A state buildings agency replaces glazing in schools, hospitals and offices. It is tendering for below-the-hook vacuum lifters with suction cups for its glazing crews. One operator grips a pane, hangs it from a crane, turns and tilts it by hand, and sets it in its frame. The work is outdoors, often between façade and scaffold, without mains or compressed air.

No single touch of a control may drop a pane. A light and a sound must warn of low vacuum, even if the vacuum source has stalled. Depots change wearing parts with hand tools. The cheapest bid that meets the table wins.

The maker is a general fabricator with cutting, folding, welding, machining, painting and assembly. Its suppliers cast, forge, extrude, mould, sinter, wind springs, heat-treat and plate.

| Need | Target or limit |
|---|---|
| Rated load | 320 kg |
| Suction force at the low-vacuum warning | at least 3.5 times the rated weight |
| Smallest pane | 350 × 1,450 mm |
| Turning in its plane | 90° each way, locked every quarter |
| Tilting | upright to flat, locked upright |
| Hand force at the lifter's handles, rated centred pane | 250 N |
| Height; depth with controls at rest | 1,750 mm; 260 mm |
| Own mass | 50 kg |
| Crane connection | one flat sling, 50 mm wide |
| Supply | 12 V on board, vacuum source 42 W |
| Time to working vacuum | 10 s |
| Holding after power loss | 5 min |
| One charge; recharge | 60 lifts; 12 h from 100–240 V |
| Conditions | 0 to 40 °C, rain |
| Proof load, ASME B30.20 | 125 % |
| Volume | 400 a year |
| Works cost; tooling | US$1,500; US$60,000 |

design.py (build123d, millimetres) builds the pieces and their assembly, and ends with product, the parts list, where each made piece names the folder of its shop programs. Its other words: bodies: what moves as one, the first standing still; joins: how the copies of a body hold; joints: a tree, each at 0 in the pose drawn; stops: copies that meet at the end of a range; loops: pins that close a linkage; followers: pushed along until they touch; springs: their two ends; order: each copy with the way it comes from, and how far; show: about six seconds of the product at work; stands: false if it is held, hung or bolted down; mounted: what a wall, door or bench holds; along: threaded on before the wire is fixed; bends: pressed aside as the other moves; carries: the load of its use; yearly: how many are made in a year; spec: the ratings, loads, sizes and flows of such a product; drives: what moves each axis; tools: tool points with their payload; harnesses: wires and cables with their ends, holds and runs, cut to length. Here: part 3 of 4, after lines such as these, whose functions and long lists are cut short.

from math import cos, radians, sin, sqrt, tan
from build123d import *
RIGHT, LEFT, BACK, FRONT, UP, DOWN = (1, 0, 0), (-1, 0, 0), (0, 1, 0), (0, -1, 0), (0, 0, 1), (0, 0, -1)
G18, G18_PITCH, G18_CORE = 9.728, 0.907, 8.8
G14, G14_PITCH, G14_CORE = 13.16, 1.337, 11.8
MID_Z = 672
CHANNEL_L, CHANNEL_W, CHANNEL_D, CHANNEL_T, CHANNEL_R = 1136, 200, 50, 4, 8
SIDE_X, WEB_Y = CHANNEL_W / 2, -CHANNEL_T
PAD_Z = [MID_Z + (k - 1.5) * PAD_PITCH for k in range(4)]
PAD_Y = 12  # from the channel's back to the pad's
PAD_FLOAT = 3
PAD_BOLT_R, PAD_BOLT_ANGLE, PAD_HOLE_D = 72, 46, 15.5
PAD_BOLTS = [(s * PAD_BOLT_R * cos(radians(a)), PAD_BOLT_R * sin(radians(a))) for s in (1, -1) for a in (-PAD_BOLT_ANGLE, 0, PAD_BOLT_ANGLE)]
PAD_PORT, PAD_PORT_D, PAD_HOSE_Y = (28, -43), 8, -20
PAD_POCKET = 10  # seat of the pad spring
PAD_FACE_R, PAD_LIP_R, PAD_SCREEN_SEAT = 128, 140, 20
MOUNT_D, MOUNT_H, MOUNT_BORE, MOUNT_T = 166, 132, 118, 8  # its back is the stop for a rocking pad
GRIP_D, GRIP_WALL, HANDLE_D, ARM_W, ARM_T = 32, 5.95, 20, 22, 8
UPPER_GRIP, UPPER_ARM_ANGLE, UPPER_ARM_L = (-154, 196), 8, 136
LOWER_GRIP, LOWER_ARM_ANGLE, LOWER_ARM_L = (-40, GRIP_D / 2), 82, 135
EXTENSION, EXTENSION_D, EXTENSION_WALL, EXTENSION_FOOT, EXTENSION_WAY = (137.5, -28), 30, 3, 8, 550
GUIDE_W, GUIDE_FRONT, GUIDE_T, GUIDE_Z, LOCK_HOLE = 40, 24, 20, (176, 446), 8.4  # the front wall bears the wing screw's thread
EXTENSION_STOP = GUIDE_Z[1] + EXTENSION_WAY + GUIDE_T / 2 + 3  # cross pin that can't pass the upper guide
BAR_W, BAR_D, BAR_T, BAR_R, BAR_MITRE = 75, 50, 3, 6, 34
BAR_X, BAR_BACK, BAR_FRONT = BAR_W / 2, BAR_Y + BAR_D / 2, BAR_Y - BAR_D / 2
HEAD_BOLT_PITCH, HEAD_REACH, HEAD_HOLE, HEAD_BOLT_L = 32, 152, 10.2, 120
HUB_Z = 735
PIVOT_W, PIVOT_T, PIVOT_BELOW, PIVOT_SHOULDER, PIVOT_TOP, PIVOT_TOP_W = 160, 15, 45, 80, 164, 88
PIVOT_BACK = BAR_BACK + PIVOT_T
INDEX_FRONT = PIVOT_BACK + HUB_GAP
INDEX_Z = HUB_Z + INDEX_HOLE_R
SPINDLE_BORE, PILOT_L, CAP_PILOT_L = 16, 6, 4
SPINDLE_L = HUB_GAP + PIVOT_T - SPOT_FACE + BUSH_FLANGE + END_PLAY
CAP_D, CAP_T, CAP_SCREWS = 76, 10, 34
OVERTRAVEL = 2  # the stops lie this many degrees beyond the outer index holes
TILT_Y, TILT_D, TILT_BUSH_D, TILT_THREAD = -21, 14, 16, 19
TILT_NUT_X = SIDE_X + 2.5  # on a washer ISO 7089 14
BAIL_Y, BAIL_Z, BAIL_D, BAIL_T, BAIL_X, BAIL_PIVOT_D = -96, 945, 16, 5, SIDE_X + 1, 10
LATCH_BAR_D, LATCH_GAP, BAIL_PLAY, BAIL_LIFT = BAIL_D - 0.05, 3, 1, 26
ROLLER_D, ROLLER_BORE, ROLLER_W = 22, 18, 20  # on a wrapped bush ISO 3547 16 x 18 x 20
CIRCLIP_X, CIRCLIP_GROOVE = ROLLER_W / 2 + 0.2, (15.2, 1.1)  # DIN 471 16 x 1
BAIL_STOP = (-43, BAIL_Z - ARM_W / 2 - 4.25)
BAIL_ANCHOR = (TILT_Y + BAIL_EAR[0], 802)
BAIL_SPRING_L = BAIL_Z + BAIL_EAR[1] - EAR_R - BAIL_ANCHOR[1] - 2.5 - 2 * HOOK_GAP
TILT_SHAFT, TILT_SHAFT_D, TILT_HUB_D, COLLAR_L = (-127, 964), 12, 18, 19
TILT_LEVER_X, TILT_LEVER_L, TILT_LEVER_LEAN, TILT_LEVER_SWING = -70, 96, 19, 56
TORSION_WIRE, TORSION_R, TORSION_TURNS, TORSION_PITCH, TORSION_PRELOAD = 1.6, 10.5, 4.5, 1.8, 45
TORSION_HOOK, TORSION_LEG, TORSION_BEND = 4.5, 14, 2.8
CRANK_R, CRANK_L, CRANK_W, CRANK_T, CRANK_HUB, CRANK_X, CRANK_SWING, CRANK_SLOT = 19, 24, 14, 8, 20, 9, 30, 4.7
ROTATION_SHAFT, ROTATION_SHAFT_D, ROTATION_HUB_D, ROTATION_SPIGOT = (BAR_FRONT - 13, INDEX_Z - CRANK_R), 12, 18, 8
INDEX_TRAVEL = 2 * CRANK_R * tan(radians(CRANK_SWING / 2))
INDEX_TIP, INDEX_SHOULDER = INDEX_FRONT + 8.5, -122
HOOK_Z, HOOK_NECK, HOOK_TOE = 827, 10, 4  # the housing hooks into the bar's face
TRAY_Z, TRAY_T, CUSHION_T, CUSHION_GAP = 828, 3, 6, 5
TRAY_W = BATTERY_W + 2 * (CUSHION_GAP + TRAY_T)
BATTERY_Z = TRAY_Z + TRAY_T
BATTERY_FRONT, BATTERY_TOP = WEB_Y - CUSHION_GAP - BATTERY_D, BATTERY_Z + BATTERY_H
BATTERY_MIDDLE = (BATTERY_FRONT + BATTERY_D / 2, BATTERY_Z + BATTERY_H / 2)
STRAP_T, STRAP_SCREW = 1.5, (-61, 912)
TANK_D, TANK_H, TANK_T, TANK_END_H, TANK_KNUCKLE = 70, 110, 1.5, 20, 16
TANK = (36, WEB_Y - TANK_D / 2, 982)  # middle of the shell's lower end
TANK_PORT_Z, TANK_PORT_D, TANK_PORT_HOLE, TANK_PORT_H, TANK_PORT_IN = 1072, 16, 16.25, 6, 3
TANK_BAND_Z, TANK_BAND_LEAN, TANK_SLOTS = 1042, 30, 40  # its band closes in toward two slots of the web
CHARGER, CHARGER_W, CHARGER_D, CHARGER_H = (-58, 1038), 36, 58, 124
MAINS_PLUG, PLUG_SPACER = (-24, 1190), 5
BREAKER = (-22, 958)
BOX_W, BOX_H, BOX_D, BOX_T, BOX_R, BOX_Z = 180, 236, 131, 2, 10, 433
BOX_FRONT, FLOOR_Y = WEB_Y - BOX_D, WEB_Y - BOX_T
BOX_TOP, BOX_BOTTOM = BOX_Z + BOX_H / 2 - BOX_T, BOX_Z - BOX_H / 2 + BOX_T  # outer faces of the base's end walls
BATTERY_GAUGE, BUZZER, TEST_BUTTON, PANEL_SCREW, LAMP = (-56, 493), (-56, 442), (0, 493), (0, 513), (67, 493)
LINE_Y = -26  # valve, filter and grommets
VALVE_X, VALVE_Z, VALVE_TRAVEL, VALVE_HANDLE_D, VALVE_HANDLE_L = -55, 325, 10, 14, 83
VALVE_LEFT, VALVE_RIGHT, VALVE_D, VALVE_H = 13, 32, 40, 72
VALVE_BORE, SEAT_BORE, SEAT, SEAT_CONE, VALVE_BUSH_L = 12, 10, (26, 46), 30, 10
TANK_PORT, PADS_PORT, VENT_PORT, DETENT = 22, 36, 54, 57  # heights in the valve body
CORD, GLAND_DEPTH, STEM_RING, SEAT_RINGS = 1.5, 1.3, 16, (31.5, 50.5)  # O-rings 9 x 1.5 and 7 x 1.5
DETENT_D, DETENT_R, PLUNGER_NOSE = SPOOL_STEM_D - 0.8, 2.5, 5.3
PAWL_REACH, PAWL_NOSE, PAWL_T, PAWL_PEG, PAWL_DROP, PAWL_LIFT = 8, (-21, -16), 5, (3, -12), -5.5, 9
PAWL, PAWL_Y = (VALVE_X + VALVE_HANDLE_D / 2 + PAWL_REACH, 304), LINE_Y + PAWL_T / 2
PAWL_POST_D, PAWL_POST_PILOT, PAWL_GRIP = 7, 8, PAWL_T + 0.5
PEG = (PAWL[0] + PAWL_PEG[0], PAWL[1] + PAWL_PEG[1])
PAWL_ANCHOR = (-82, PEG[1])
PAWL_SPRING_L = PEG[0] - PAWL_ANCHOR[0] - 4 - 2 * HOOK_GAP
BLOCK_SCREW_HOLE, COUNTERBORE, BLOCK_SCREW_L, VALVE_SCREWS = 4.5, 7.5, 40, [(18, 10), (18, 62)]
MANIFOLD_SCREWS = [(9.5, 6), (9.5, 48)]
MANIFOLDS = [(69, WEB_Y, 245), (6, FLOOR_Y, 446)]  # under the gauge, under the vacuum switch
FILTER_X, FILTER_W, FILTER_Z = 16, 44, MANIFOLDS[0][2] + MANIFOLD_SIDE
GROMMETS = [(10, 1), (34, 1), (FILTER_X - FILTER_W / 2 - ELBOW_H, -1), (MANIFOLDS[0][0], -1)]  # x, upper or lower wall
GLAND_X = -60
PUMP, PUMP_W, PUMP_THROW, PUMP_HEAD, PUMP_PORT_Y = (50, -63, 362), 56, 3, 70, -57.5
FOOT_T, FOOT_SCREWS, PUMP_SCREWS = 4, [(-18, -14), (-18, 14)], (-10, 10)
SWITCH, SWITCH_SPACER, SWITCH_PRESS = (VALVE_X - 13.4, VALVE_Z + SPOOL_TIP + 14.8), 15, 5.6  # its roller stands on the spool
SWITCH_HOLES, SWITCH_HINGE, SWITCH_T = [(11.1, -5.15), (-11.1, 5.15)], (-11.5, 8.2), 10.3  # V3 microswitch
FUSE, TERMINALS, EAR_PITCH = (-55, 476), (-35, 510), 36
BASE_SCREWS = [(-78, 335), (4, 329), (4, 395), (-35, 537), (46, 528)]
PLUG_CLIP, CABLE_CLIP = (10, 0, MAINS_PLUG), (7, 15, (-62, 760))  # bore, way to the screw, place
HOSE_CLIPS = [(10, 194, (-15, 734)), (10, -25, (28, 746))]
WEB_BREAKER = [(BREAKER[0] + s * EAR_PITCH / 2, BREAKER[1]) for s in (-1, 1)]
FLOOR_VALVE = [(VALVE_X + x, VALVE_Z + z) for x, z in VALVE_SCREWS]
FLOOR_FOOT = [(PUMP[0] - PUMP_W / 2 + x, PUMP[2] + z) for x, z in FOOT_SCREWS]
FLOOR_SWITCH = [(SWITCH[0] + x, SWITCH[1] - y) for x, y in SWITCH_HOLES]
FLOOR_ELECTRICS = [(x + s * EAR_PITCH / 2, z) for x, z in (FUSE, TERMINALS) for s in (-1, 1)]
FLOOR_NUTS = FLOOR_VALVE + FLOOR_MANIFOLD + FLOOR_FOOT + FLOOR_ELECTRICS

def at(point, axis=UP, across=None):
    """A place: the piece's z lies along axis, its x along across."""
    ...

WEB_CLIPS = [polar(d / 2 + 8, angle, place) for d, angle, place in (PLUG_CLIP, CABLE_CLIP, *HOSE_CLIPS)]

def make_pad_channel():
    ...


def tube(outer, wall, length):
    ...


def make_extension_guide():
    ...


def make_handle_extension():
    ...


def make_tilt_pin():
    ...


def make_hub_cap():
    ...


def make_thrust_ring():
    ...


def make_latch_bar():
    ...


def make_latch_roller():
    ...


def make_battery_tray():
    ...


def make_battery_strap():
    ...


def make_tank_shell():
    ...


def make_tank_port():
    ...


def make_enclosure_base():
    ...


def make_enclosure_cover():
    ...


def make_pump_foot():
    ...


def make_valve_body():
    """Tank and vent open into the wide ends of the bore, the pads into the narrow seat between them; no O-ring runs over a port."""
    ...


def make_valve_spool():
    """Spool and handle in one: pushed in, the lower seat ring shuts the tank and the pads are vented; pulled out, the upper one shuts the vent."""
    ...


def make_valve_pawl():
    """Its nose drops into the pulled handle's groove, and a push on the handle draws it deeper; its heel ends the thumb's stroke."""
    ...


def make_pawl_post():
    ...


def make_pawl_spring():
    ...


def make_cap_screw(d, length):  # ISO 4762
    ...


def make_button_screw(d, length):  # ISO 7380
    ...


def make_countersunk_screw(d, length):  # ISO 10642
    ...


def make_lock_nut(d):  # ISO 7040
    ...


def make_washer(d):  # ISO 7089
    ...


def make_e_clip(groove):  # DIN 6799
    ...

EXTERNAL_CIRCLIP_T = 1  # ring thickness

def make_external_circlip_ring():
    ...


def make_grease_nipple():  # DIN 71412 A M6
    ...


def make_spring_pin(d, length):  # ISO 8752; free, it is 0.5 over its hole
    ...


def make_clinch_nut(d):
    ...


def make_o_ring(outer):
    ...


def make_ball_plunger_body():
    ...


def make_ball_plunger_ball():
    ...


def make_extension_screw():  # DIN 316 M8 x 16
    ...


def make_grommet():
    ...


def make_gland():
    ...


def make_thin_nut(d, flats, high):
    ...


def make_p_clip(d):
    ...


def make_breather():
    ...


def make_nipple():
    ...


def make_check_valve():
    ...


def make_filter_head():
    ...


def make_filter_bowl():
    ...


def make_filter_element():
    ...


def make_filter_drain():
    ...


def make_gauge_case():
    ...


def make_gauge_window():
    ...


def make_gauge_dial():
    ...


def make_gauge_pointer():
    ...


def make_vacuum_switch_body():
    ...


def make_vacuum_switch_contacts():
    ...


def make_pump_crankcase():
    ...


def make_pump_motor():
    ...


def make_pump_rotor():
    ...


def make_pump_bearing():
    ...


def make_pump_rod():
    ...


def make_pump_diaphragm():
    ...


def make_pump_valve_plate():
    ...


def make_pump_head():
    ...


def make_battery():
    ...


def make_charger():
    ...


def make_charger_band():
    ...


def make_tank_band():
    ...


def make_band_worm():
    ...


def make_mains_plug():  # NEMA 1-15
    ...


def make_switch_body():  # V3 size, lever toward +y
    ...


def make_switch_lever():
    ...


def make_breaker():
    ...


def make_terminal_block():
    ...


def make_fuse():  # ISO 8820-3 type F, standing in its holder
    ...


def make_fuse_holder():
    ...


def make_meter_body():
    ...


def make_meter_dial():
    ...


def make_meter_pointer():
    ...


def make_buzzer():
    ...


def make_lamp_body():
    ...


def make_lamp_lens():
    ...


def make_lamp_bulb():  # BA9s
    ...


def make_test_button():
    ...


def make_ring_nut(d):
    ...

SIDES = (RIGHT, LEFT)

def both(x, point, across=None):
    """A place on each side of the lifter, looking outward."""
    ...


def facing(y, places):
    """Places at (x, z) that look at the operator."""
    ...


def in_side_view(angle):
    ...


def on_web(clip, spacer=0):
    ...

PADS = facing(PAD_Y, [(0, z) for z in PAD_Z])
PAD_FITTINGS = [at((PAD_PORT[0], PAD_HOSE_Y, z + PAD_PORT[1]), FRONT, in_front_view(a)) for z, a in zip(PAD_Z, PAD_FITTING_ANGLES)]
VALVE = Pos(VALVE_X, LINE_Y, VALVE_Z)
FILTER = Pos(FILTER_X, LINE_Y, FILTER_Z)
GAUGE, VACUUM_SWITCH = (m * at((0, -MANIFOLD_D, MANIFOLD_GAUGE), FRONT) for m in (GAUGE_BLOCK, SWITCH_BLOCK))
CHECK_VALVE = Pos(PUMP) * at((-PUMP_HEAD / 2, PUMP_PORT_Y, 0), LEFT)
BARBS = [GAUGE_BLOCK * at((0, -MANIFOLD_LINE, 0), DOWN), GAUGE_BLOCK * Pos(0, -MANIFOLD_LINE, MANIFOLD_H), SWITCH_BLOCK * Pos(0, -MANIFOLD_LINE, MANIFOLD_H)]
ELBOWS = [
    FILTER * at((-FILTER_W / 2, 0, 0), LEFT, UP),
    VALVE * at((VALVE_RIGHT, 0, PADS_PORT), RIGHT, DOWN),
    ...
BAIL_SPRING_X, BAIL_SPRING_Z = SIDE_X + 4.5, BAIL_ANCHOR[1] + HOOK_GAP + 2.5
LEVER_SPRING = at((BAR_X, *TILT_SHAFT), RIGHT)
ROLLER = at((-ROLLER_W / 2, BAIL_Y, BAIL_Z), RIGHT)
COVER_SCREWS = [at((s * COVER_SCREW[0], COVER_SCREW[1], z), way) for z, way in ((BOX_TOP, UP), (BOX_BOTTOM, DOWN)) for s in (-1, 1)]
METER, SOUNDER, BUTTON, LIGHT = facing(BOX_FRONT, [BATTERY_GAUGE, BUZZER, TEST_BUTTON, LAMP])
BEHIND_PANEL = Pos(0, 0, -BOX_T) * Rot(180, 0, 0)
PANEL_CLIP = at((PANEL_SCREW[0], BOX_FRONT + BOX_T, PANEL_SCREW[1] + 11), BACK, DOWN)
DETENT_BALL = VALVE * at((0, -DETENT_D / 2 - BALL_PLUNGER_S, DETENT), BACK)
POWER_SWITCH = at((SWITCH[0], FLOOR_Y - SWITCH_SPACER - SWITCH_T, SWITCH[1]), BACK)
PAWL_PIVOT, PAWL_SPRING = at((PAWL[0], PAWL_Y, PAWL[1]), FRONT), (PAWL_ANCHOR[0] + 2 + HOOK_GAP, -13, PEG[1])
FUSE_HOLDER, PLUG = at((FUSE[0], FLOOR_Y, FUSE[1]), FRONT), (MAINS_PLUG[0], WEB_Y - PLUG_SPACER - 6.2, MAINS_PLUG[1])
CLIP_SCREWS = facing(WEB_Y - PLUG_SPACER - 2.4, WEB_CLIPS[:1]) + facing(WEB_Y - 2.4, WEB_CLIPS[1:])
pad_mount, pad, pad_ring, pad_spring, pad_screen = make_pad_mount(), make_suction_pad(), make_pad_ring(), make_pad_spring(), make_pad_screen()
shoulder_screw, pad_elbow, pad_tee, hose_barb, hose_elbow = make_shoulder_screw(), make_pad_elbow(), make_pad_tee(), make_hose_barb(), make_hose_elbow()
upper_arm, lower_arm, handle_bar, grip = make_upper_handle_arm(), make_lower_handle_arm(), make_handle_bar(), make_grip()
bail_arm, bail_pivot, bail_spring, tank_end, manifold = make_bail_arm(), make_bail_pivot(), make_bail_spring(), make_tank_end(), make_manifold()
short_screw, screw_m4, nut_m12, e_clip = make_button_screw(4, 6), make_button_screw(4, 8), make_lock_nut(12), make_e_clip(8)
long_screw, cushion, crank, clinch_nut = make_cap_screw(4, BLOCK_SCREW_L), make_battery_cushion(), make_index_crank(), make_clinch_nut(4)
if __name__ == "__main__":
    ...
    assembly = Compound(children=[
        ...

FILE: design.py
        at((0, INDEX_FRONT + PILOT_L, HUB_Z), BACK) * make_grease_nipple(),  # Grease nipple-1
        at((0, INDEX_FRONT, HUB_Z), FRONT) * make_thrust_ring(),  # Thrust ring-1
        at((0, INDEX_FRONT - SPINDLE_L, HUB_Z), FRONT) * make_hub_cap(),  # Hub cap-1
        *[at((0, INDEX_FRONT - SPINDLE_L - CAP_T, HUB_Z), FRONT) * p * make_countersunk_screw(8, 45) for p in GridLocations(CAP_SCREWS, CAP_SCREWS, 2, 2)],  # Hub screw, thread lock

        at((0, 0, MID_Z), FRONT) * make_pad_channel(),  # Pad channel-1
        at((0, TILT_Y, MID_Z), RIGHT) * make_tilt_pin(),  # Tilt pin-1
        *[p * make_washer(TILT_D) for p in both(SIDE_X, (TILT_Y, MID_Z))],  # Tilt washer
        *[p * nut_m12 for p in both(TILT_NUT_X, (TILT_Y, MID_Z))],  # Tilt nut
        *[p * upper_arm for p in both(SIDE_X, UPPER_GRIP, in_side_view(UPPER_ARM_ANGLE))],  # Upper handle arm
        *[p * lower_arm for p in both(SIDE_X, LOWER_GRIP, in_side_view(LOWER_ARM_ANGLE))],  # Lower handle arm
        *[at((0, *p), RIGHT) * handle_bar for p in (UPPER_GRIP, LOWER_GRIP)],  # Handle bar
        *[at((1 - SIDE_X, *p), RIGHT) * grip for p in (UPPER_GRIP, LOWER_GRIP)],  # Grip
        *[Pos(*EXTENSION, z) * make_extension_guide() for z in GUIDE_Z],  # Extension guide
        Pos(*EXTENSION, EXTENSION_FOOT) * make_handle_extension(),  # Handle extension-1
        at((EXTENSION[0], EXTENSION[1] - 17.5, EXTENSION_STOP), FRONT) * make_spring_pin(4, 35),  # Extension stop-1
        at((EXTENSION[0], EXTENSION[1] - GUIDE_FRONT, GUIDE_Z[1]), FRONT) * make_extension_screw(),  # Extension screw-1
        *[p * make_countersunk_screw(6, 20) for g in (UPPER_GRIP, LOWER_GRIP) for p in both(SIDE_X + ARM_T, g)],  # Handle screw, thread lock
        *[at((0, MOUNT_T, z), FRONT) * pad_mount for z in PAD_Z],  # Pad mount
        *[p * pad for p in PADS],  # Suction pad
        *[p * pad_ring for p in PADS],  # Pad ring
        *[p * Pos(0, 0, -PAD_POCKET) * pad_spring for p in PADS],  # Pad spring
        *[p * Pos(*b) * shoulder_screw for p in PADS for b in PAD_BOLTS],  # Shoulder screw
        *[p * Pos(*PAD_PORT, -PAD_SCREEN_SEAT - 1) * pad_screen for p in PADS],  # Pad screen
        *[p * pad_elbow for p in PAD_FITTINGS[::3]],  # Pad elbow
        *[p * pad_tee for p in PAD_FITTINGS[1:3]],  # Pad tee

        at((0, BAIL_Y, BAIL_Z), RIGHT) * make_latch_bar(),  # Latch bar-1
        ROLLER * make_latch_roller(),  # Latch roller-1
        ROLLER * tube(ROLLER_BORE, (ROLLER_BORE - BAIL_D) / 2, ROLLER_W),  # Roller bush-1
        *[at((x, BAIL_Y, BAIL_Z), RIGHT, FRONT) * make_external_circlip_ring() for x in (CIRCLIP_X, -CIRCLIP_X - EXTERNAL_CIRCLIP_T)],  # Roller circlip
        *[at((x, TILT_Y, BAIL_Z), RIGHT) * bail_arm for x in (BAIL_X, -BAIL_X - BAIL_T)],  # Bail arm
        *[p * bail_pivot for p in both(SIDE_X - CHANNEL_T, (TILT_Y, BAIL_Z))],  # Bail pivot
        *[p * e_clip for p in both(BAIL_X + BAIL_T + BAIL_PLAY, (TILT_Y, BAIL_Z), DOWN)],  # Pivot clip
        *[Pos(side[0] * BAIL_SPRING_X, BAIL_ANCHOR[0], BAIL_SPRING_Z) * bail_spring for side in SIDES],  # Bail spring
        *[p * make_cap_screw(5, 8) for p in both(SIDE_X, BAIL_STOP)],  # Bail stop screw
        *[p * make_button_screw(5, 16) for p in both(BAIL_SPRING_X + 5, BAIL_ANCHOR)],  # Anchor screw
        *[p * Rot(180, 0, 0) * make_thin_nut(5, 8, 2.5) for p in both(SIDE_X - CHANNEL_T, BAIL_ANCHOR)],  # Anchor jam nut
        *[p * Rot(180, 0, 0) * make_thin_nut(5, 8, 2.5) for p in both(SIDE_X - CHANNEL_T, BAIL_STOP)],  # Stop jam nut

        Pos(0, WEB_Y, TRAY_Z) * make_battery_tray(),  # Battery tray-1
        *[p * cushion for p in [at((0, WEB_Y, BATTERY_MIDDLE[1]), FRONT), *both(TRAY_W / 2 - TRAY_T - CUSHION_T, BATTERY_MIDDLE)]],  # Battery cushion
        Pos(0, BATTERY_FRONT, BATTERY_Z) * make_battery(),  # Battery-1
        at((0, BATTERY_FRONT - STRAP_T, STRAP_SCREW[1]), BACK, LEFT) * make_battery_strap(),  # Battery strap-1
        *[p * Rot(180, 0, 0) * clinch_nut for p in both(TRAY_W / 2 - TRAY_T, STRAP_SCREW)],  # Strap nut
        *[p * make_washer(4) for p in both(TRAY_W / 2 + STRAP_T, STRAP_SCREW)],  # Strap washer
        *[p * screw_m4 for p in both(TRAY_W / 2 + STRAP_T + 0.8, STRAP_SCREW)],  # Strap screw
        at((BREAKER[0], WEB_Y, BREAKER[1]), FRONT) * make_breaker(),  # Circuit breaker-1
        *[p * short_screw for p in facing(WEB_Y - 2, WEB_BREAKER)],  # Breaker screw
        Pos(TANK) * make_tank_shell(),  # Tank shell-1
        *[Pos(TANK) * p * tank_end for p in (at((0, 0, TANK_H + TANK_END_H), DOWN), Pos(0, 0, -TANK_END_H))],  # Tank end
        at((TANK[0] + TANK_D / 2, TANK[1], TANK_PORT_Z), RIGHT) * make_tank_port(),  # Tank port-1
        Pos(*TANK[:2], TANK_BAND_Z) * make_tank_band(),  # Tank band-1
        at((TANK[0] - TANK_D / 2, TANK[1], TANK_BAND_Z), LEFT) * make_band_worm(),  # Tank band worm-1
        Pos(CHARGER[0], WEB_Y, CHARGER[1]) * make_charger(),  # Charger-1
        Pos(CHARGER[0], WEB_Y, CHARGER[1]) * make_charger_band(),  # Charger band-1
        at((CHARGER[0], WEB_Y - CHARGER_D, CHARGER[1]), FRONT) * make_band_worm(),  # Band worm-1
        Pos(PLUG) * make_mains_plug(),  # Mains plug-1
        *[p * tube(8, 1.85, PLUG_SPACER) for p in facing(WEB_Y, WEB_CLIPS[:1])],  # Plug spacer
        on_web(PLUG_CLIP, PLUG_SPACER) * make_p_clip(PLUG_CLIP[0]),  # Plug clip-1
        on_web(CABLE_CLIP) * make_p_clip(CABLE_CLIP[0]),  # Cable clip-1
        *[on_web(clip) * make_p_clip(clip[0]) for clip in HOSE_CLIPS],  # Hose clip
        *[p * make_washer(4) for p in CLIP_SCREWS],  # Clip washer
        CLIP_SCREWS[0] * Pos(0, 0, 0.8) * make_button_screw(4, 12),  # Plug screw-1
        *[p * Pos(0, 0, 0.8) * screw_m4 for p in CLIP_SCREWS[1:]],  # Clip screw

        at((0, WEB_Y, BOX_Z), FRONT) * make_enclosure_base(),  # Enclosure base-1
        *[p * short_screw for p in facing(FLOOR_Y, BASE_SCREWS)],  # Base screw
        *[p * BEHIND_PANEL * clinch_nut for p in COVER_SCREWS],  # Clinch nut
        *[at((x, WEB_Y, z), BACK) * clinch_nut for x, z in FLOOR_NUTS],  # Floor nut
        *[at((x, WEB_Y, z), BACK) * make_clinch_nut(3) for x, z in FLOOR_SWITCH],  # Switch nut
        *[at((x, LINE_Y, BOX_TOP if end > 0 else BOX_BOTTOM), (0, 0, end)) * make_grommet() for x, end in GROMMETS],  # Grommet
        Pos(GLAND_X, LINE_Y, BOX_TOP) * make_gland(),  # Cable gland-1
        Pos(GLAND_X, LINE_Y, BOX_TOP) * BEHIND_PANEL * make_thin_nut(12, 18, 6),  # Gland nut-1
        at((0, BOX_FRONT, BOX_Z), BACK) * make_enclosure_cover(),  # Enclosure cover-1
        *[p * Pos(0, 0, BOX_T) * short_screw for p in COVER_SCREWS],  # Cover screw
        METER * make_meter_body(),  # Battery gauge-1
        METER * make_meter_dial(),  # Battery gauge dial-1
        METER * make_meter_pointer(),  # Battery gauge pointer-1
        METER * Pos(0, 0, 6) * make_gauge_window(),  # Battery gauge window-1
        METER * BEHIND_PANEL * make_ring_nut(52),  # Battery gauge nut-1
        SOUNDER * make_buzzer(),  # Buzzer-1
        SOUNDER * BEHIND_PANEL * make_ring_nut(29),  # Buzzer nut-1
        BUTTON * make_test_button(),  # Test button-1
        BUTTON * BEHIND_PANEL * make_thin_nut(12, 14, 3),  # Button nut-1
        LIGHT * make_lamp_body(),  # Warning lamp-1
        LIGHT * make_lamp_bulb(),  # Warning lamp bulb-1
        LIGHT * make_lamp_lens(),  # Warning lamp lens-1
        LIGHT * BEHIND_PANEL * make_ring_nut(22),  # Lamp nut-1
        PANEL_CLIP * make_p_clip(6),  # Panel clip-1
        at((PANEL_SCREW[0], BOX_FRONT, PANEL_SCREW[1]), FRONT) * make_button_screw(4, 10),  # Panel screw-1
        at((PANEL_SCREW[0], BOX_FRONT + BOX_T + 2.4, PANEL_SCREW[1]), BACK) * make_lock_nut(4),  # Panel nut-1
        FUSE_HOLDER * make_fuse_holder(),  # Fuse holder-1
        FUSE_HOLDER * make_fuse(),  # Fuse-1
        at((TERMINALS[0], FLOOR_Y, TERMINALS[1]), FRONT) * make_terminal_block(),  # Terminal block-1
        *[p * short_screw for p in facing(FLOOR_Y - 2, FLOOR_ELECTRICS)],  # Block screw
        POWER_SWITCH * make_switch_body(),  # Power switch-1
        POWER_SWITCH * Pos(SWITCH_HINGE) * Rot(0, 0, -SWITCH_PRESS) * Pos(SWITCH_HINGE).inverse() * make_switch_lever(),  # Power switch lever-1
        *[p * tube(6, 1.4, SWITCH_SPACER) for p in facing(FLOOR_Y, FLOOR_SWITCH)],  # Switch spacer
        *[p * make_cap_screw(3, 30) for p in facing(POWER_SWITCH.position.Y, FLOOR_SWITCH)],  # Switch screw

        VALVE * make_valve_body(),  # Valve body-1
        VALVE * make_valve_spool(),  # Valve spool-1
        VALVE * Pos(0, 0, STEM_RING) * make_o_ring(VALVE_BORE),  # Stem O-ring-1
        *[VALVE * Pos(0, 0, z) * make_o_ring(SEAT_BORE) for z in SEAT_RINGS],  # O-ring
        VALVE * Pos(0, 0, VALVE_H - VALVE_BUSH_L) * tube(VALVE_BORE, (VALVE_BORE - SEAT_BORE) / 2, VALVE_BUSH_L),  # Valve bush-1
        VALVE * at((VALVE_RIGHT, 0, VENT_PORT), RIGHT) * make_breather(),  # Breather-1
        VALVE * at((0, 0, VALVE_H + VALVE_TRAVEL), UP, BACK) * e_clip,  # Spool clip-1
        VALVE * at((0, -PLUNGER_NOSE, DETENT), BACK) * make_ball_plunger_body(),  # Detent plunger-1
        DETENT_BALL * make_ball_plunger_ball(),  # Detent ball-1
        *[p * long_screw for p in facing(-BLOCK_SCREW_L, FLOOR_VALVE)],  # Valve screw
        PAWL_PIVOT * make_pawl_post(),  # Pawl post-1
        PAWL_PIVOT * make_valve_pawl(),  # Valve pawl-1
        PAWL_PIVOT * Pos(0, 0, PAWL_GRIP) * Rot(0, 0, 180) * make_e_clip(6),  # Pawl clip-1
        at((PEG[0], PAWL_Y + 15, PEG[1]), BACK) * make_button_screw(4, 25),  # Peg screw-1
        at((PEG[0], PAWL_Y - PAWL_T, PEG[1]), FRONT) * tube(8, 2, 20),  # Thumb peg-1
        at((PAWL_ANCHOR[0], -20, PAWL_ANCHOR[1]), FRONT) * make_button_screw(4, 20),  # Pawl anchor screw-1
        at((PAWL_ANCHOR[0], WEB_Y, PAWL_ANCHOR[1]), FRONT) * make_thin_nut(4, 7, 2),  # Pawl jam nut-1
        at(PAWL_SPRING, RIGHT) * make_pawl_spring(),  # Pawl spring-1
        *[Pos(m) * manifold for m in MANIFOLDS],  # Manifold
        *[Pos(m) * at((x, -BLOCK_SCREW_L - WEB_Y, z), FRONT) * long_screw for m in MANIFOLDS for x, z in MANIFOLD_SCREWS],  # Manifold screw
        *[p * hose_barb for p in BARBS],  # Hose barb
        *[p * hose_elbow for p in ELBOWS],  # Hose elbow
        FILTER * at((FILTER_W / 2 + 8, 0, 0), RIGHT) * make_nipple(),  # Nipple-1
        FILTER * make_filter_head(),  # Filter head-1
        FILTER * make_filter_bowl(),  # Filter bowl-1
        FILTER * make_filter_element(),  # Filter element-1
        FILTER * make_filter_drain(),  # Filter drain-1
        GAUGE * make_gauge_case(),  # Vacuum gauge-1
        GAUGE * make_gauge_dial(),  # Vacuum gauge dial-1
        GAUGE * make_gauge_pointer(),  # Vacuum gauge pointer-1
        GAUGE * Pos(0, 0, 35.5) * make_gauge_window(),  # Vacuum gauge window-1
        VACUUM_SWITCH * make_vacuum_switch_body(),  # Vacuum switch-1
        VACUUM_SWITCH * make_vacuum_switch_contacts(),  # Vacuum switch contacts-1
        CHECK_VALVE * make_check_valve(),  # Check valve-1
        at((PUMP[0] - PUMP_W / 2, FLOOR_Y, PUMP[2]), FRONT) * make_pump_foot(),  # Pump foot-1
        *[p * make_button_screw(4, 10) for p in facing(FLOOR_Y - FOOT_T, FLOOR_FOOT)],  # Foot screw, thread lock
        *[Pos(PUMP) * at((-PUMP_W / 2 - FOOT_T, y, 0), LEFT) * make_button_screw(5, 10) for y in PUMP_SCREWS],  # Pump screw, thread lock
        Pos(PUMP) * make_pump_crankcase(),  # Pump crankcase-1
        Pos(PUMP) * make_pump_motor(),  # Pump motor-1
        Pos(PUMP) * make_pump_rotor(),  # Pump rotor-1
        Pos(PUMP) * make_pump_bearing(),  # Pump bearing-1
        Pos(PUMP) * make_pump_rod(),  # Pump rod-1
        Pos(PUMP) * make_pump_diaphragm(),  # Pump diaphragm-1
        Pos(PUMP) * make_pump_valve_plate(),  # Pump valve plate-1
        Pos(PUMP) * make_pump_head(),  # Pump head-1
        *[Pos(PUMP) * at((0, -62, 0), FRONT) * p * make_button_screw(4, 25) for p in PolarLocations(38, 4, 45)],  # Pump head screw
    ])


# ---------------------------------------------------------------- product

YELLOW, S355, S235, ALUMINIUM = "#e6be28 paint", "structural steel S355", "mild steel S235", "aluminium 6061-T6"
PUMP_UNIT = "diaphragm vacuum pump with brushed motor, 12 V 3.5 A, 28 L/min, suppressed"
FILTER_UNIT = "bowl air filter G1/8, 30 ml, with drain"
GAUGE_UNIT = "vacuum gauge, 51 mm dial, -1 to 0 bar, G1/4 at the back"
VACUUM_SWITCH_UNIT = "adjustable vacuum switch G1/4, changeover 15 A, cuts in at -54 kPa and out at -60"
SWITCH_UNIT = "lever microswitch V3, roller lever 25 mm, 16 A 250 V"
METER_UNIT = "battery gauge 12 V, 52 mm panel meter"
LAMP_UNIT = "panel lamp 22 mm, 12 V 1 W, red, blade terminals"
BAND_UNIT = "worm-drive band clamp 12 mm wide, 50 to 70 mm"
TANK_BAND_UNIT = "worm-drive band clamp 12 mm wide, 70 to 90 mm"
PLUNGER_UNIT = "ball plunger M6 x 15, socket, steel, 7 to 14 N"
LINED_STRIP = "mild steel strip with sintered bronze and PTFE lining"


def made(material, finish, *names):
    return {name: {"folder": name.lower().replace(" ", "_"), "material": material, "finish": finish} for name in names}


def unit(name, material, finish, grams, *threads):
    return {"bought": name, "material": material, "finish": finish, "grams": grams, **({"threads": list(threads)} if threads else {})}


def male(d, pitch, z0, z1):
    return {"male": True, "d": d, "pitch": pitch, "from": [0, 0, z0], "to": [0, 0, z1]}


def female(d, pitch, start, end):
    return {"male": False, "d": d, "pitch": pitch, "from": start, "to": end}


def copies(name, last, first=1):
    return [f"{name}-{k}" for k in range(first, last + 1)]


def put(what, way=None, travel=60, **how):
    return {"put": [what] if isinstance(what, str) else what, **({"from": way, "travel": travel} if way else {}), **how}


def each_side(name, travel=40, first=1):
    return [put(f"{name}-{first + k}", side, travel) for k, side in enumerate(SIDES)]


def group(name, *steps):
    return {"group": name, "steps": list(steps)}


def joint(name, kind, on, moves, point, axis, span=None, **more):
    return {"name": name, "type": kind, "on": on, "moves": moves, "at": point, "axis": axis, **({"range": span} if span else {}), **more}


pieces = {
    **made(S355, YELLOW, "Lift bar", "Pivot plate", "Stop lug", "Head plate", "Index plate", "Latch hook", "Head sleeve", "Tilt lug", "Pad channel", "Pad mount",
           "Upper handle arm", "Lower handle arm", "Extension guide", "Latch bar", "Bail arm", "Tilt shaft", "Tilt lever", "Rotation shaft", "Rotation lever", "Lift spool"),
    **made(S235, YELLOW, "Battery tray", "Tank shell", "Tank port", "Latch housing", "Shaft collar", "Pawl post"),
    **made("steel DC01", YELLOW, "Tank end"),
    **made(S235, "zinc steel", "Housing spacer", "Pump foot"),
    **made(S235, "black paint", "Battery strap"),
    **made("steel C45", "zinc steel", "Spindle", "Bail pivot", "Latch roller", "Release cam", "Index crank", "Valve pawl"),
    **made("alloy steel 42CrMo4", "zinc steel", "Tilt pin", "Index pin", "Stop pin", "Hub cap"),
    **made("phosphor bronze", "bronze", "Hub bush", "Thrust ring"),
    **made("aluminium 5052-H32", YELLOW, "Enclosure base", "Enclosure cover"),
    **made(ALUMINIUM, "aluminium", "Handle bar", "Handle extension", "Valve body", "Manifold"),
    **made("stainless steel 420", "stainless steel", "Valve spool"),
    **made("aluminium A356", "aluminium", "Pad ring"),
    **made("rubber EPDM", "black rubber", "Suction pad", "Grip"),
    **made("foam", "black rubber", "Battery cushion"),
    **made("spring steel", "zinc steel", "Pad spring", "Bail spring", "Index spring", "Pawl spring"),
    **made("spring steel", "blackened steel", "Lever spring"),
    **made("PVC", "black plastic", "Canister tube", "Canister top", "Canister collar"),
    **made("PP", "black plastic", "Canister cap"),
    **{name: {"bought": size, "finish": "zinc steel"} for size, names in {
        "ISO7089 M10": ["Head washer"], "ISO7040 M10": ["Head nut"], "ISO7089 M14": ["Tilt washer"], "CLINCH M3": ["Switch nut"],
        "ISO7089 M12": ["Spool washer"], "ISO7040 M12": ["Spool nut", "Tilt nut"], "ISO10511 M4": ["Panel nut"],
        "ISO10642 M8x45": ["Hub screw, thread lock"], "ISO10642 M6x20": ["Handle screw, thread lock"],
        "ISO7380 M6x16": ["Knob screw"], "ISO7380 M5x10": ["Pump screw, thread lock"], "ISO7380 M5x16": ["Canister screw", "Anchor screw"],
        "ISO7380 M5x40": ["Housing screw"], "ISO4762 M5x8": ["Bail stop screw"], "ISO4035 M5": ["Anchor jam nut", "Stop jam nut"],
        "ISO7380 M4x6": ["Base screw", "Cover screw", "Breaker screw", "Block screw"], "ISO7380 M4x8": ["Strap screw", "Clip screw"],
        "ISO7380 M4x10": ["Panel screw", "Foot screw, thread lock"], "ISO7380 M4x12": ["Plug screw"], "ISO7380 M4x20": ["Pawl anchor screw"],
        "ISO7380 M4x25": ["Peg screw"], "ISO4035 M4": ["Pawl jam nut"], "ISO7089 M4": ["Clip washer", "Strap washer"],
        "ISO4762 M4x40": ["Valve screw", "Manifold screw"], "ISO4762 M3x30": ["Switch screw"], "CLINCH M4": ["Clinch nut", "Floor nut", "Strap nut"],
        "DIN6799 6": ["Stop clip", "Pawl clip"], "DIN6799 8": ["Shaft clip", "Pivot clip", "Spool clip"], "ISO4035 M12x1.5": ["Gland nut"]}.items() for name in names},
    **{name: unit(f"slotted spring pin ISO 8752 {size}, heavy duty", "spring steel", "blackened steel", grams)
       for name, size, grams in (("Cam pin", "4 x 24", 1.4), ("Collar pin", "4 x 24", 1.4), ("Crank pin", "4 x 20", 1.2), ("Cross pin", "4 x 24", 1.4), ("Extension stop", "4 x 35", 2))},
    **{name: unit(f"hexagon bolt ISO 4014 M{d} x {HEAD_BOLT_L}, plain shank, 10.9, zinc flake", "alloy steel 10.9", "zinc steel", grams,
                  male(d, pitch, thread - HEAD_BOLT_L, -HEAD_BOLT_L))
       for name, d, pitch, thread, grams in (("Head bolt", 10, 1.5, 26, 83), ("Spool bolt", 12, 1.75, 30, 119))},
    **{name: {**unit(f"nylon P-clip {d} mm, 10 wide, M4, black", "pa6", "black plastic", 0.8), "flexible": True}
       for name, d in (("Plug clip", 10), ("Cable clip", 7), ("Hose clip", 10), ("Panel clip", 6))},
    "O-ring": {"bought": "ORING 7x1.5"},

    "Stem O-ring": {"bought": "ORING 9x1.5"},
    "Cable gland": {"bought": "GLAND M12"},
    "Extension screw": unit("wing screw DIN 316 M8 x 16", "mild steel", "zinc steel", 28, male(8, 1.25, 0, -16)),
    "Shoulder screw": unit("shoulder screw 8 x 10, M6, ISO 7379, 12.9", "alloy steel 12.9", "brass", 11.2, male(6, 1, -2.6, -11)),
    "Tilt bush": unit("flanged composite bush 14 x 16 x 12, flange 22", LINED_STRIP, "tin-plated steel", 5.6),
    "Roller bush": unit("wrapped composite bush 16 x 18 x 20", LINED_STRIP, "tin-plated steel", 8),
    "Valve bush": unit("wrapped composite bush 10 x 12 x 10", LINED_STRIP, "tin-plated steel", 2.6),
    "Roller circlip": unit("shaft circlip DIN 471 16 x 1, groove 15.2 x 1.1", "spring steel", "blackened steel", 0.756),
    "Grease nipple": unit("grease nipple DIN 71412 A M6", "zinc steel", "zinc steel", 3.1, male(6, 1, 0, -5.5)),
    "Breather": unit("sintered breather G1/8, flat, brass", "brass", "brass", 8, male(G18, G18_PITCH, 0, -6)),
    "Knob": unit("ball knob DIN 319 C25, M6, black", "phenolic plastic", "polished black plastic", 11, female(6, 1, (0, 0, 0), (0, 0, 11))),
    "Top plug": unit("ribbed tube plug 75 x 50 x 3", "polyethylene", "black plastic", 15),
    "Mitre plug": unit("angled ribbed tube plug 75 x 50 x 3", "polyethylene", "black plastic", 13),
    "Grommet": {**unit("rubber grommet for a 16 mm hole, 16 x 12, 2 mm panel", "rubber", "black rubber", 1.4), "flexible": True},
    "Rivet nut": unit("blind rivet nut M5, flat head, sheet 0.5-3, steel", "zinc steel", "zinc steel", 2, female(5, 0.8, (0, 0, -6.5), (0, 0, -12))),
    "Switch spacer": unit("aluminium round spacer M3 x 15, plain, outside 6", "aluminium", "aluminium", 0.8),
    "Plug spacer": unit("aluminium round spacer M4 x 5, plain, outside 8", "aluminium", "aluminium", 0.5),
    "Thumb peg": unit("aluminium round spacer M4 x 20, threaded, outside 8", "aluminium", "aluminium", 2.2, female(4, 0.7, (0, 0, 0), (0, 0, 20))),
    "Detent plunger": unit(PLUNGER_UNIT, "mild steel", "blackened steel", 2.53, male(6, 1, -15, 0)),
    "Detent ball": unit(PLUNGER_UNIT, "hardened steel", "hardened steel", 0.175),
    "Pad screen": unit("pad filter screen 16 mm", "stainless steel 304", "stainless steel", 1),
    "Pad elbow": unit("push-in pad elbow, hose 6.3 mm, 1.2 mm bore", "brass", "nickel", 34),
    "Pad tee": unit("push-in pad tee, hose 6.3 mm, 1.2 mm bore", "brass", "nickel", 36),
    "Hose barb": unit("hose barb G1/8, hose 6.3 mm, brass", "brass", "brass", 13, male(G18, G18_PITCH, 0, -7)),
    "Hose elbow": unit("elbow hose barb R1/8, hose 6.3 mm, brass", "brass", "brass", 17, male(G18, G18_PITCH, 2, -6)),
    "Nipple": unit("hexagon nipple G1/8, brass", "brass", "brass", 26, male(G18, G18_PITCH, 8, 15), male(G18, G18_PITCH, -8, -15)),
    "Check valve": unit("check valve G1/8, flow from its female to its male end, brass", "brass", "brass", 30, male(G18, G18_PITCH, 0, -7), female(G18, G18_PITCH, (0, 0, 24), (0, 0, 16))),
    "Filter head": unit(FILTER_UNIT, "zinc", "black paint", 110, *[female(G18, G18_PITCH, (s * FILTER_W / 2, 0, 0), (s * (FILTER_W / 2 - 9), 0, 0)) for s in (-1, 1)]),
    "Filter bowl": unit(FILTER_UNIT, "PC", "clear", 12),
    "Filter element": unit(FILTER_UNIT, "HDPE", "white plastic", 3),
    "Filter drain": unit(FILTER_UNIT, "acetal (POM)", "black plastic", 4),
    "Vacuum gauge": unit(GAUGE_UNIT, "stainless steel 304", "chrome", 95, male(G14, G14_PITCH, 0, -11)),
    "Vacuum gauge dial": unit(GAUGE_UNIT, "aluminium", "white paint", 2.5),
    "Vacuum gauge pointer": unit(GAUGE_UNIT, "aluminium", "black paint", 0.2),
    "Vacuum gauge window": unit(GAUGE_UNIT, "PC", "clear", 2.4),
    "Vacuum switch": unit(VACUUM_SWITCH_UNIT, "mild steel", "zinc steel", 110, male(G14, G14_PITCH, 0, -11)),
    "Vacuum switch contacts": unit(VACUUM_SWITCH_UNIT, "bakelite", "black plastic", 25),
    "Pump crankcase": unit(PUMP_UNIT, "aluminium", "dark grey paint", 210, *[female(5, 0.8, (-PUMP_W / 2, y, 0), (6 - PUMP_W / 2, y, 0)) for y in PUMP_SCREWS]),
    "Pump motor": unit(PUMP_UNIT, "mild steel", "zinc steel", 430),
    "Pump rotor": unit(PUMP_UNIT, "steel", "steel", 330),
    "Pump bearing": unit(PUMP_UNIT, "steel", "steel", 22),
    "Pump rod": unit(PUMP_UNIT, "aluminium", "aluminium", 18),
    "Pump diaphragm": unit(PUMP_UNIT, "rubber EPDM", "black rubber", 7),
    "Pump valve plate": unit(PUMP_UNIT, "PPS-GF40", "dark grey plastic", 35),
    "Pump head": unit(PUMP_UNIT, "PPS-GF40", "dark grey plastic", 60, female(G18, G18_PITCH, (-PUMP_HEAD / 2, PUMP_PORT_Y, 0), (9 - PUMP_HEAD / 2, PUMP_PORT_Y, 0))),
    "Pump head screw": unit(PUMP_UNIT, "steel", "zinc steel", 3),
    "Battery": unit("sealed lead-acid battery 12 V 7 Ah, 151 x 65 x 94", "ABS", "black plastic", 2200),
    "Charger": unit("battery charger 100-240 V to 12 V 0.8 A, double insulated, fused", "ABS V0", "black plastic", 300),
    "Charger band": {**unit(BAND_UNIT, "stainless steel 304", "stainless steel", 11), "flexible": True},
    "Band worm": unit(BAND_UNIT, "stainless steel 304", "stainless steel", 10),
    "Tank band": {**unit(TANK_BAND_UNIT, "stainless steel 304", "stainless steel", 13), "flexible": True},
    "Tank band worm": unit(TANK_BAND_UNIT, "stainless steel 304", "stainless steel", 10),
    "Mains plug": unit("moulded mains plug NEMA 1-15", "PVC", "black plastic", 14),
    "Power switch": unit(SWITCH_UNIT, "pbt", "black plastic", 6),
    "Power switch lever": unit(SWITCH_UNIT, "stainless steel 304", "stainless steel", 1),
    "Circuit breaker": unit("self-resetting circuit breaker 15 A 12 V, blade terminals", "bakelite", "black plastic", 20),
    "Fuse holder": unit("holder for a mini blade fuse, 32 V 20 A, blade terminals", "PA6", "black plastic", 7),
    "Fuse": unit("mini blade fuse 7.5 A 32 V", "PA6", "#7a4a20 plastic", 0.6),
    "Terminal block": unit("blade distribution block, 3 poles of 3 tabs, 20 A", "PA6", "black plastic", 20),
    "Battery gauge": unit(METER_UNIT, "ABS", "black plastic", 60, male(52, 1.5, 0, -20)),
    "Battery gauge dial": unit(METER_UNIT, "aluminium", "dark grey paint", 2.5),
    "Battery gauge pointer": unit(METER_UNIT, "aluminium", "white paint", 0.2),
    "Battery gauge window": unit(METER_UNIT, "PC", "clear", 2.4),
    "Battery gauge nut": unit("panel ring nut M52 x 1.5", "PA6", "black plastic", 3, female(52, 1.5, (0, 0, 0), (0, 0, 5))),
    "Buzzer": unit("panel buzzer 5-15 V, 103 dBA", "ABS", "black plastic", 30, male(29, 1.5, 0, -14)),
    "Buzzer nut": unit("panel ring nut M29 x 1.5", "PA6", "black plastic", 2, female(29, 1.5, (0, 0, 0), (0, 0, 5))),
    "Test button": unit("panel push button 12 mm, momentary, 2 A", "PA6", "black plastic", 5, male(12, 0.75, 0, -12)),
    "Button nut": unit("panel nut M12 x 0.75", "brass", "nickel", 1, female(12, 0.75, (0, 0, 0), (0, 0, 3))),
    "Warning lamp": unit(LAMP_UNIT, "PA6", "black plastic", 14, male(22, 1.5, 0, -27)),
    "Warning lamp bulb": unit(LAMP_UNIT, "glass", "clear", 2),
    "Warning lamp lens": unit(LAMP_UNIT, "PC", "#6a1010 plastic", 4),
    "Lamp nut": unit("panel ring nut M22 x 1.5", "PA6", "black plastic", 2, female(22, 1.5, (0, 0, 0), (0, 0, 5))),
}

FITTING_NAMES = ["Pad elbow-1", "Pad tee-1", "Pad tee-2", "Pad elbow-2"]
PUMP_PARTS = [f"Pump {part}-1" for part in ("crankcase", "motor", "rotor", "bearing", "rod", "diaphragm", "valve plate", "head")] + copies("Pump head screw", 4)
FILTER_PARTS = [f"Filter {part}-1" for part in ("head", "bowl", "element", "drain")]
GAUGE_PARTS = ["Vacuum gauge-1", "Vacuum gauge dial-1", "Vacuum gauge pointer-1", "Vacuum gauge window-1"]
METER_PARTS = ["Battery gauge-1", "Battery gauge dial-1", "Battery gauge pointer-1", "Battery gauge window-1"]
ON_CHANNEL = {
    1: ["Pad channel", "Tilt pin", "Battery tray", "Battery", "Battery strap", "Tank shell", "Tank port", "Tank band", "Tank band worm", "Charger", "Charger band",
        "Band worm", "Mains plug", "Plug clip", "Cable clip", "Enclosure base", "Enclosure cover", "Cable gland", "Gland nut", "Battery gauge nut", "Buzzer", "Buzzer nut",
        "Test button", "Button nut", "Warning lamp", "Warning lamp bulb", "Warning lamp lens", "Lamp nut", "Panel clip", "Panel screw", "Panel nut", "Circuit breaker",
        "Terminal block", "Power switch", "Valve body", "Valve bush", "Breather", "Detent plunger", "Nipple", "Vacuum switch", "Vacuum switch contacts", "Check valve",
        "Pump foot", "Pump crankcase", "Pump motor", "Pump diaphragm", "Pump valve plate", "Pump head",
        "Fuse holder", "Fuse", "Plug spacer", "Plug screw", "Pawl post", "Pawl clip", "Pawl anchor screw", "Pawl jam nut", "Pawl spring",
        "Handle extension", "Extension stop", "Extension screw"],
    2: ["Tilt washer", "Tilt nut", "Extension guide", "Upper handle arm", "Lower handle arm", "Handle bar", "Grip", "Bail pivot", "Pivot clip", "Bail spring",
        "Bail stop screw", "Anchor screw", "Anchor jam nut", "Strap screw", "Tank end", "Switch spacer", "Switch screw", "Switch nut", "Valve screw",
        "Manifold", "Foot screw, thread lock", "Pump screw, thread lock", "Stop jam nut", "Strap nut", "Strap washer", "Breaker screw", "Hose clip"],
    3: ["Hose barb", "Battery cushion", "Clip screw"],
    4: ["Handle screw, thread lock", "Pad mount", "Pad spring", "Clip washer", "Clinch nut", "Grommet", "Cover screw", "Block screw",
        "Manifold screw", "Pump head screw"],
    5: ["Base screw"],
    7: ["Hose elbow"],
    10: ["Floor nut"],
}
bodies = {
    "lift bar": ["Lift bar-1"],
    "yoke": ["Index plate-1", "Latch hook-1", "Stop lug-3", "Spindle-1", "Grease nipple-1", "Thrust ring-1", "Hub cap-1",
             *copies("Tilt lug", 2), *copies("Tilt bush", 2), *copies("Hub screw, thread lock", 4)],
    "channel": [c for count, names in ON_CHANNEL.items() for name in names for c in copies(name, count)] + FILTER_PARTS + GAUGE_PARTS + METER_PARTS,
    **{f"pad {k}": [f"Suction pad-{k}", f"Pad ring-{k}", f"Pad screen-{k}", FITTING_NAMES[k - 1], *copies("Shoulder screw", 6 * k, 6 * k - 5)] for k in range(1, 5)},
    "bail": ["Latch bar-1", *copies("Bail arm", 2), *copies("Roller circlip", 2)],
    "latch roller": ["Latch roller-1", "Roller bush-1"],
    "tilt lever": ["Tilt shaft-1", "Tilt lever-1", "Release cam-1", "Cam pin-1", "Shaft collar-1", "Collar pin-1", "Knob-1", "Knob screw-1"],
    "rotation lever": ["Rotation shaft-1", "Rotation lever-1", *copies("Index crank", 2), *copies("Crank pin", 2), "Shaft clip-1", "Knob-2", "Knob screw-2"],
    "index pin": ["Index pin-1", "Cross pin-1"],
    "valve spool": ["Valve spool-1", "Spool clip-1", "Stem O-ring-1", *copies("O-ring", 2)],
    "valve pawl": ["Valve pawl-1", "Peg screw-1", "Thumb peg-1"],
    "detent ball": ["Detent ball-1"],
    "switch lever": ["Power switch lever-1"],
    "pump rotor": ["Pump rotor-1"],
    "pump rod": ["Pump rod-1", "Pump bearing-1"],
}

joins = [
    # MAG fillet welds, in jigs that locate lugs and hook from the hub's bore; the pawl's post is plug-welded, the tank is TIG-welded airtight
    *[[c, "Pad channel-1", "weld"] for c in ["Battery tray-1", "Pawl post-1", *copies("Extension guide", 2), *copies("Pad mount", 4), *copies("Upper handle arm", 2), *copies("Lower handle arm", 2)]],
    *[[c, "Pivot plate-1", "weld"] for c in ["Lift bar-1", *copies("Stop lug", 2)]],
    *[[c, "Index plate-1", "weld"] for c in ["Stop lug-3", "Latch hook-1", *copies("Tilt lug", 2)]],
    *[[c, "Lift bar-1", "weld"] for c in copies("Head sleeve", 2)],
    *[[c, "Tank shell-1", "weld"] for c in ["Tank port-1", *copies("Tank end", 2)]],
    *[[c, "Latch bar-1", "weld"] for c in copies("Bail arm", 2)],
    ["Tilt lever-1", "Tilt shaft-1", "weld"], ["Rotation lever-1", "Rotation shaft-1", "weld"],
    ["Hub bush-1", "Pivot plate-1", "press"],
    ["Extension stop-1", "Handle extension-1", "press"],
    # wrapped bushes are sold oversize and drawn as seated
    ["Tilt bush-1", "Tilt lug-1", "press"], ["Tilt bush-2", "Tilt lug-2", "press"], ["Roller bush-1", "Latch roller-1", "press"], ["Valve bush-1", "Valve body-1", "press"],
    ["Top plug-1", "Lift bar-1", "press"], ["Mitre plug-1", "Lift bar-1", "press"],  # they grip by soft ribs
    ["Cam pin-1", "Release cam-1", "press"], ["Cam pin-1", "Tilt shaft-1", "press"],
    ["Collar pin-1", "Shaft collar-1", "press"], ["Collar pin-1", "Tilt shaft-1", "press"],
    *[[f"Crank pin-{k}", c, "press"] for k in (1, 2) for c in (f"Index crank-{k}", "Rotation shaft-1")], ["Cross pin-1", "Index pin-1", "press"],
    *[[c, "Enclosure base-1", "press"] for c in copies("Clinch nut", 4)], *[[c, "Battery tray-1", "press"] for c in copies("Strap nut", 2)],
    *[[c, "Lift bar-1", "crimp"] for c in copies("Rivet nut", 3)],
    *[[c, "Latch bar-1", "snap"] for c in copies("Roller circlip", 2)],
    ["Fuse-1", "Fuse holder-1", "press"],  # sprung contacts grip its blades
    *[[c, "Enclosure base-1", "snap"] for c in copies("Grommet", 4)],
    *[[f"Grip-{k}", f"Handle bar-{k}", "glue"] for k in (1, 2)],  # stretched on while the glue is wet
    *[[f"Suction pad-{k}", f"Pad ring-{k}", "overmould"] for k in range(1, 5)],
    *[[c, f"Suction pad-{k}", "press"] for k in range(1, 5) for c in (f"Pad screen-{k}", FITTING_NAMES[k - 1])],
    ["Canister tube-1", "Canister top-1", "glue"], ["Canister tube-1", "Canister collar-1", "glue"], ["Canister collar-1", "Canister cap-1", "snap"],
    ["Battery cushion-1", "Pad channel-1", "glue"], *[[c, "Battery tray-1", "glue"] for c in copies("Battery cushion", 3, 2)],
    *[[c, parts[0], "press"] for parts in (GAUGE_PARTS, METER_PARTS) for c in parts[1:]], ["Warning lamp lens-1", "Warning lamp-1", "press"],
    ["Charger band-1", "Charger-1", "clamp"], ["Charger band-1", "Pad channel-1", "clamp"], ["Plug clip-1", "Mains plug-1", "clamp"],
    ["Tank band-1", "Tank shell-1", "clamp"], ["Tank band-1", "Pad channel-1", "clamp"],
]

joints = [
    # the pin locks the rotation at 0 and at 90 each way; the bail locks the tilt upright only, and the load's weight keeps it flat
    joint("rotation", "hinge", "lift bar", "yoke", (0, PIVOT_BACK - PIVOT_T / 2, HUB_Z), BACK, (-90 - OVERTRAVEL, 90 + OVERTRAVEL),
          after={"rotation release": CRANK_SWING}, holds_by=["Index pin-1", "Index plate-1"]),
    joint("tilt", "hinge", "yoke", "channel", (0, TILT_Y, MID_Z), LEFT, (0, 90),
          after={"tilt release": TILT_LEVER_SWING}, holds_by=["Latch roller-1", "Latch hook-1"]),
    *[joint(f"pad float {k + 1}", "slide", "channel", f"pad {k + 1}", (PAD_BOLT_R, MOUNT_T / 2, z), FRONT, (0, PAD_FLOAT)) for k, z in enumerate(PAD_Z)],
    joint("tilt release", "hinge", "lift bar", "tilt lever", (0, *TILT_SHAFT), RIGHT, (0, TILT_LEVER_SWING), holds_by="hand"),
    joint("tilt latch", "hinge", "channel", "bail", (0, TILT_Y, BAIL_Z), LEFT, (0, BAIL_LIFT)),
    joint("latch roller", "hinge", "bail", "latch roller", (0, BAIL_Y, BAIL_Z), RIGHT),
    joint("rotation release", "hinge", "lift bar", "rotation lever", (0, *ROTATION_SHAFT), RIGHT, (0, CRANK_SWING), holds_by="hand"),
    joint("rotation latch", "slide", "lift bar", "index pin", (0, BAR_BACK, INDEX_Z), FRONT, (0, INDEX_TRAVEL)),
    # pulled out, the valve is also locked by its sprung pawl; it moves only with the pawl thumbed back to 0
    joint("valve", "slide", "channel", "valve spool", VALVE.position, DOWN, (0, VALVE_TRAVEL), holds_by=["Detent ball-1", "Valve spool-1"]),
    joint("valve latch", "hinge", "channel", "valve pawl", (PAWL[0], LINE_Y, PAWL[1]), FRONT, (PAWL_DROP, PAWL_LIFT), after={"valve": VALVE_TRAVEL}, holds_by="hand"),
    joint("detent", "slide", "channel", "detent ball", DETENT_BALL.position, FRONT, (0, PLUNGER_NOSE - DETENT_D / 2)),
    joint("power switch", "hinge", "channel", "switch lever", (POWER_SWITCH * Pos(*SWITCH_HINGE, SWITCH_T / 2)).position, BACK, (SWITCH_PRESS - 6.8, SWITCH_PRESS)),
    joint("pump", "hinge", "channel", "pump rotor", PUMP, UP),
    joint("pump crank", "hinge", "pump rotor", "pump rod", (PUMP[0] + PUMP_THROW, *PUMP[1:]), UP),
]

stops = [
    {"joint": "rotation", "at": 90 + OVERTRAVEL, "between": ["Stop lug-3", "Stop lug-1"]},
    {"joint": "rotation", "at": -90 - OVERTRAVEL, "between": ["Stop lug-3", "Stop lug-2"]},
    {"joint": "tilt", "at": 0, "between": ["Battery tray-1", "Index plate-1"]},
    {"joint": "tilt", "at": 90, "between": ["Pad channel-1", "Index plate-1"]},
    {"joint": "tilt latch", "at": 0, "between": ["Bail arm-1", "Bail stop screw-1"]},
    *[{"joint": "tilt release", "at": a, "between": ["Release cam-1", "Stop pin-1"]} for a in (0, TILT_LEVER_SWING)],
    {"joint": "rotation release", "at": 0, "between": ["Index crank-1", "Lift bar-1"]},
    {"joint": "rotation release", "at": CRANK_SWING, "between": ["Index crank-1", "Latch housing-1"]},
    {"joint": "valve", "at": 0, "between": ["Valve spool-1", "Valve body-1"]},
    {"joint": "valve", "at": VALVE_TRAVEL, "between": ["Spool clip-1", "Valve body-1"]},
    *[{"joint": "valve latch", "at": a, "between": ["Valve pawl-1", "Valve spool-1"]} for a in (PAWL_DROP, PAWL_LIFT)],
    *[{"joint": f"pad float {k}", "at": 0, "between": [f"Shoulder screw-{6 * k}", f"Pad mount-{k}"]} for k in range(1, 5)],
    *[{"joint": f"pad float {k}", "at": PAD_FLOAT, "between": [f"Suction pad-{k}", "Pad channel-1"]} for k in range(1, 5)],
]

springs = [
    *[{"copy": f"Pad spring-{k + 1}", "from": ["channel", (0, 0, z)], "to": [f"pad {k + 1}", (0, PAD_Y + PAD_POCKET, z)]} for k, z in enumerate(PAD_Z)],
    *[{"copy": f"Bail spring-{k + 1}", "from": ["channel", (side[0] * BAIL_SPRING_X, BAIL_ANCHOR[0], BAIL_SPRING_Z)],
       "to": ["bail", (side[0] * BAIL_SPRING_X, BAIL_ANCHOR[0], BAIL_SPRING_Z + BAIL_SPRING_L)]} for k, side in enumerate(SIDES)],
    {"copy": "Lever spring-1", "from": ["lift bar", (LEVER_SPRING * Pos(-TORSION_R, TORSION_LEG, -TORSION_HOOK)).position],
     "to": ["tilt lever", (LEVER_SPRING * Pos(TORSION_R, TORSION_BEND, 2 * TORSION_BEND + TORSION_TURNS * TORSION_PITCH + TORSION_HOOK)).position]},
    {"copy": "Index spring-1", "from": ["lift bar", (0, BAR_FRONT + BAR_T, INDEX_Z)], "to": ["index pin", (0, INDEX_SHOULDER, INDEX_Z)]},
    {"copy": "Pawl spring-1", "from": ["channel", PAWL_SPRING], "to": ["valve pawl", (PAWL_SPRING[0] + PAWL_SPRING_L, *PAWL_SPRING[1:])]},
]

order = [
    # Weldments are machined and coated before anything is fitted to them. Pipe threads get sealant, hub and spool get grease;
    # shoulder, knob and valve screws and the detent plunger get thread lock.
    # Torques: head bolts 45 N m, shoulder screws 4 N m; the tilt nuts are run up until their washers just bear, without end play.
    # lift bar with its latches, head and canister, then the yoke
    group("tilt lever", put("Tilt shaft-1"), put("Tilt lever-1", LEFT), put("Knob screw-1", RIGHT), put("Knob-1", LEFT)),
    group("rotation lever", put("Rotation shaft-1"), put("Rotation lever-1", LEFT), put("Knob screw-2", RIGHT), put("Knob-2", LEFT)),
    group("rotation latch", put("Latch housing-1"), put(copies("Index crank", 2), BACK), put("@rotation lever", LEFT, 90),
          put(copies("Crank pin", 2), in_side_view(270 - CRANK_SWING / 2)), put("Shaft clip-1", FRONT)),
    group("canister", put("Canister collar-1"), put("Canister tube-1", UP), put("Canister top-1", UP)),
    group("yoke", put("Index plate-1"), put(copies("Tilt lug", 2), BACK), put("Stop lug-3", FRONT), put("Latch hook-1", FRONT), *each_side("Tilt bush"),
          put("Spindle-1", FRONT), put("Grease nipple-1", BACK), put("Thrust ring-1", FRONT)),
    group("bar", put("Pivot plate-1"), put("Lift bar-1", FRONT), put(copies("Stop lug", 2), BACK), put(copies("Head sleeve", 2), RIGHT, 90),
          put("Mitre plug-1", path=[(0, 0, -11), (0, -80, 0)]), put("Hub bush-1", FRONT, 80),
          put(copies("Rivet nut", 2), RIGHT), put("Rivet nut-3", FRONT), put("Index spring-1", BACK, 90), put("Index pin-1", BACK, 110),
          put("@rotation latch", path=[(0, 0, HOOK_TOE + 0.3), (0, -60, 0)]), put("Housing spacer-1", UP),
          put("Housing screw-1", FRONT), put("Cross pin-1", RIGHT, 110),
          put("Release cam-1", BACK, 80), put("@tilt lever", LEFT, 150), put("Cam pin-1", BACK), put("Shaft collar-1", RIGHT),
          put("Lever spring-1", RIGHT), put("Collar pin-1", FRONT), put("Stop pin-1", RIGHT, 90), put("Stop clip-1", FRONT),
          *each_side("Head plate"), *each_side("Head washer"), *each_side("Head washer", first=3),
          put(copies("Head bolt", 2), RIGHT, 130), put(copies("Head nut", 2), LEFT),
          put("Lift spool-1", UP), put("Spool bolt-1", RIGHT, 130), put("Spool washer-1", LEFT), put("Spool nut-1", LEFT), put("Top plug-1", UP, 120),
          put("@canister", RIGHT), put(copies("Canister screw", 2), RIGHT, 90),
          put("@yoke", BACK), put("Hub cap-1", FRONT, 90), put(copies("Hub screw, thread lock", 4), FRONT, 120)),
    *[group(f"pad {k}", put(f"Pad ring-{k}"), put(f"Suction pad-{k}", in_place="poured"), put(f"Pad screen-{k}", BACK)) for k in range(1, 5)],
    *[group(f"handle {k}", put(f"Handle bar-{k}"), put(f"Grip-{k}", RIGHT, 210)) for k in (1, 2)],
    group("tank", put("Tank shell-1"), put("Tank port-1", RIGHT), put("Tank end-1", UP), put("Tank end-2", DOWN), put("Hose elbow-7", RIGHT)),
    group("roller", put("Latch roller-1"), put("Roller bush-1", RIGHT)),
    # the roller goes on before the arms are welded, and is masked while the bail is painted
    group("bail", put("Latch bar-1"), put("@roller", RIGHT, 130), *each_side("Roller circlip", 110), *each_side("Bail arm")),
    group("spool", put("Valve spool-1"), put("Stem O-ring-1", UP, 80), put(copies("O-ring", 2), UP, 70)),
    group("valve", put("Valve body-1"), put("Valve bush-1", UP), put("Hose elbow-2", RIGHT), put("Hose elbow-3", FRONT), put("Breather-1", RIGHT)),
    group("pawl", put("Valve pawl-1"), put("Peg screw-1", BACK), put("Thumb peg-1", FRONT)),
    group("gauge line", put("Manifold-1"), put("Hose barb-1", DOWN), put("Hose barb-2", UP), put("Nipple-1", LEFT), put(FILTER_PARTS, LEFT), put("Hose elbow-1", LEFT)),
    group("switch line", put("Manifold-2"), put("Hose barb-3", UP), put("Hose elbow-4", DOWN), put("Hose elbow-5", LEFT)),
    group("pump", put(PUMP_PARTS), put("Pump foot-1", LEFT), put(copies("Pump screw, thread lock", 2), LEFT), put("Check valve-1", LEFT), put("Hose elbow-6", LEFT)),
    group("cover", put("Enclosure cover-1"), put(METER_PARTS, FRONT), put("Battery gauge nut-1", BACK, 100), put("Buzzer-1", FRONT), put("Buzzer nut-1", BACK, 100),
          put("Test button-1", FRONT), put("Button nut-1", BACK, 100), put(["Warning lamp-1", "Warning lamp bulb-1", "Warning lamp lens-1"], FRONT), put("Lamp nut-1", BACK, 100),
          put("Panel screw-1", FRONT), put("Panel clip-1", BACK, 100), put("Panel nut-1", BACK, 100)),
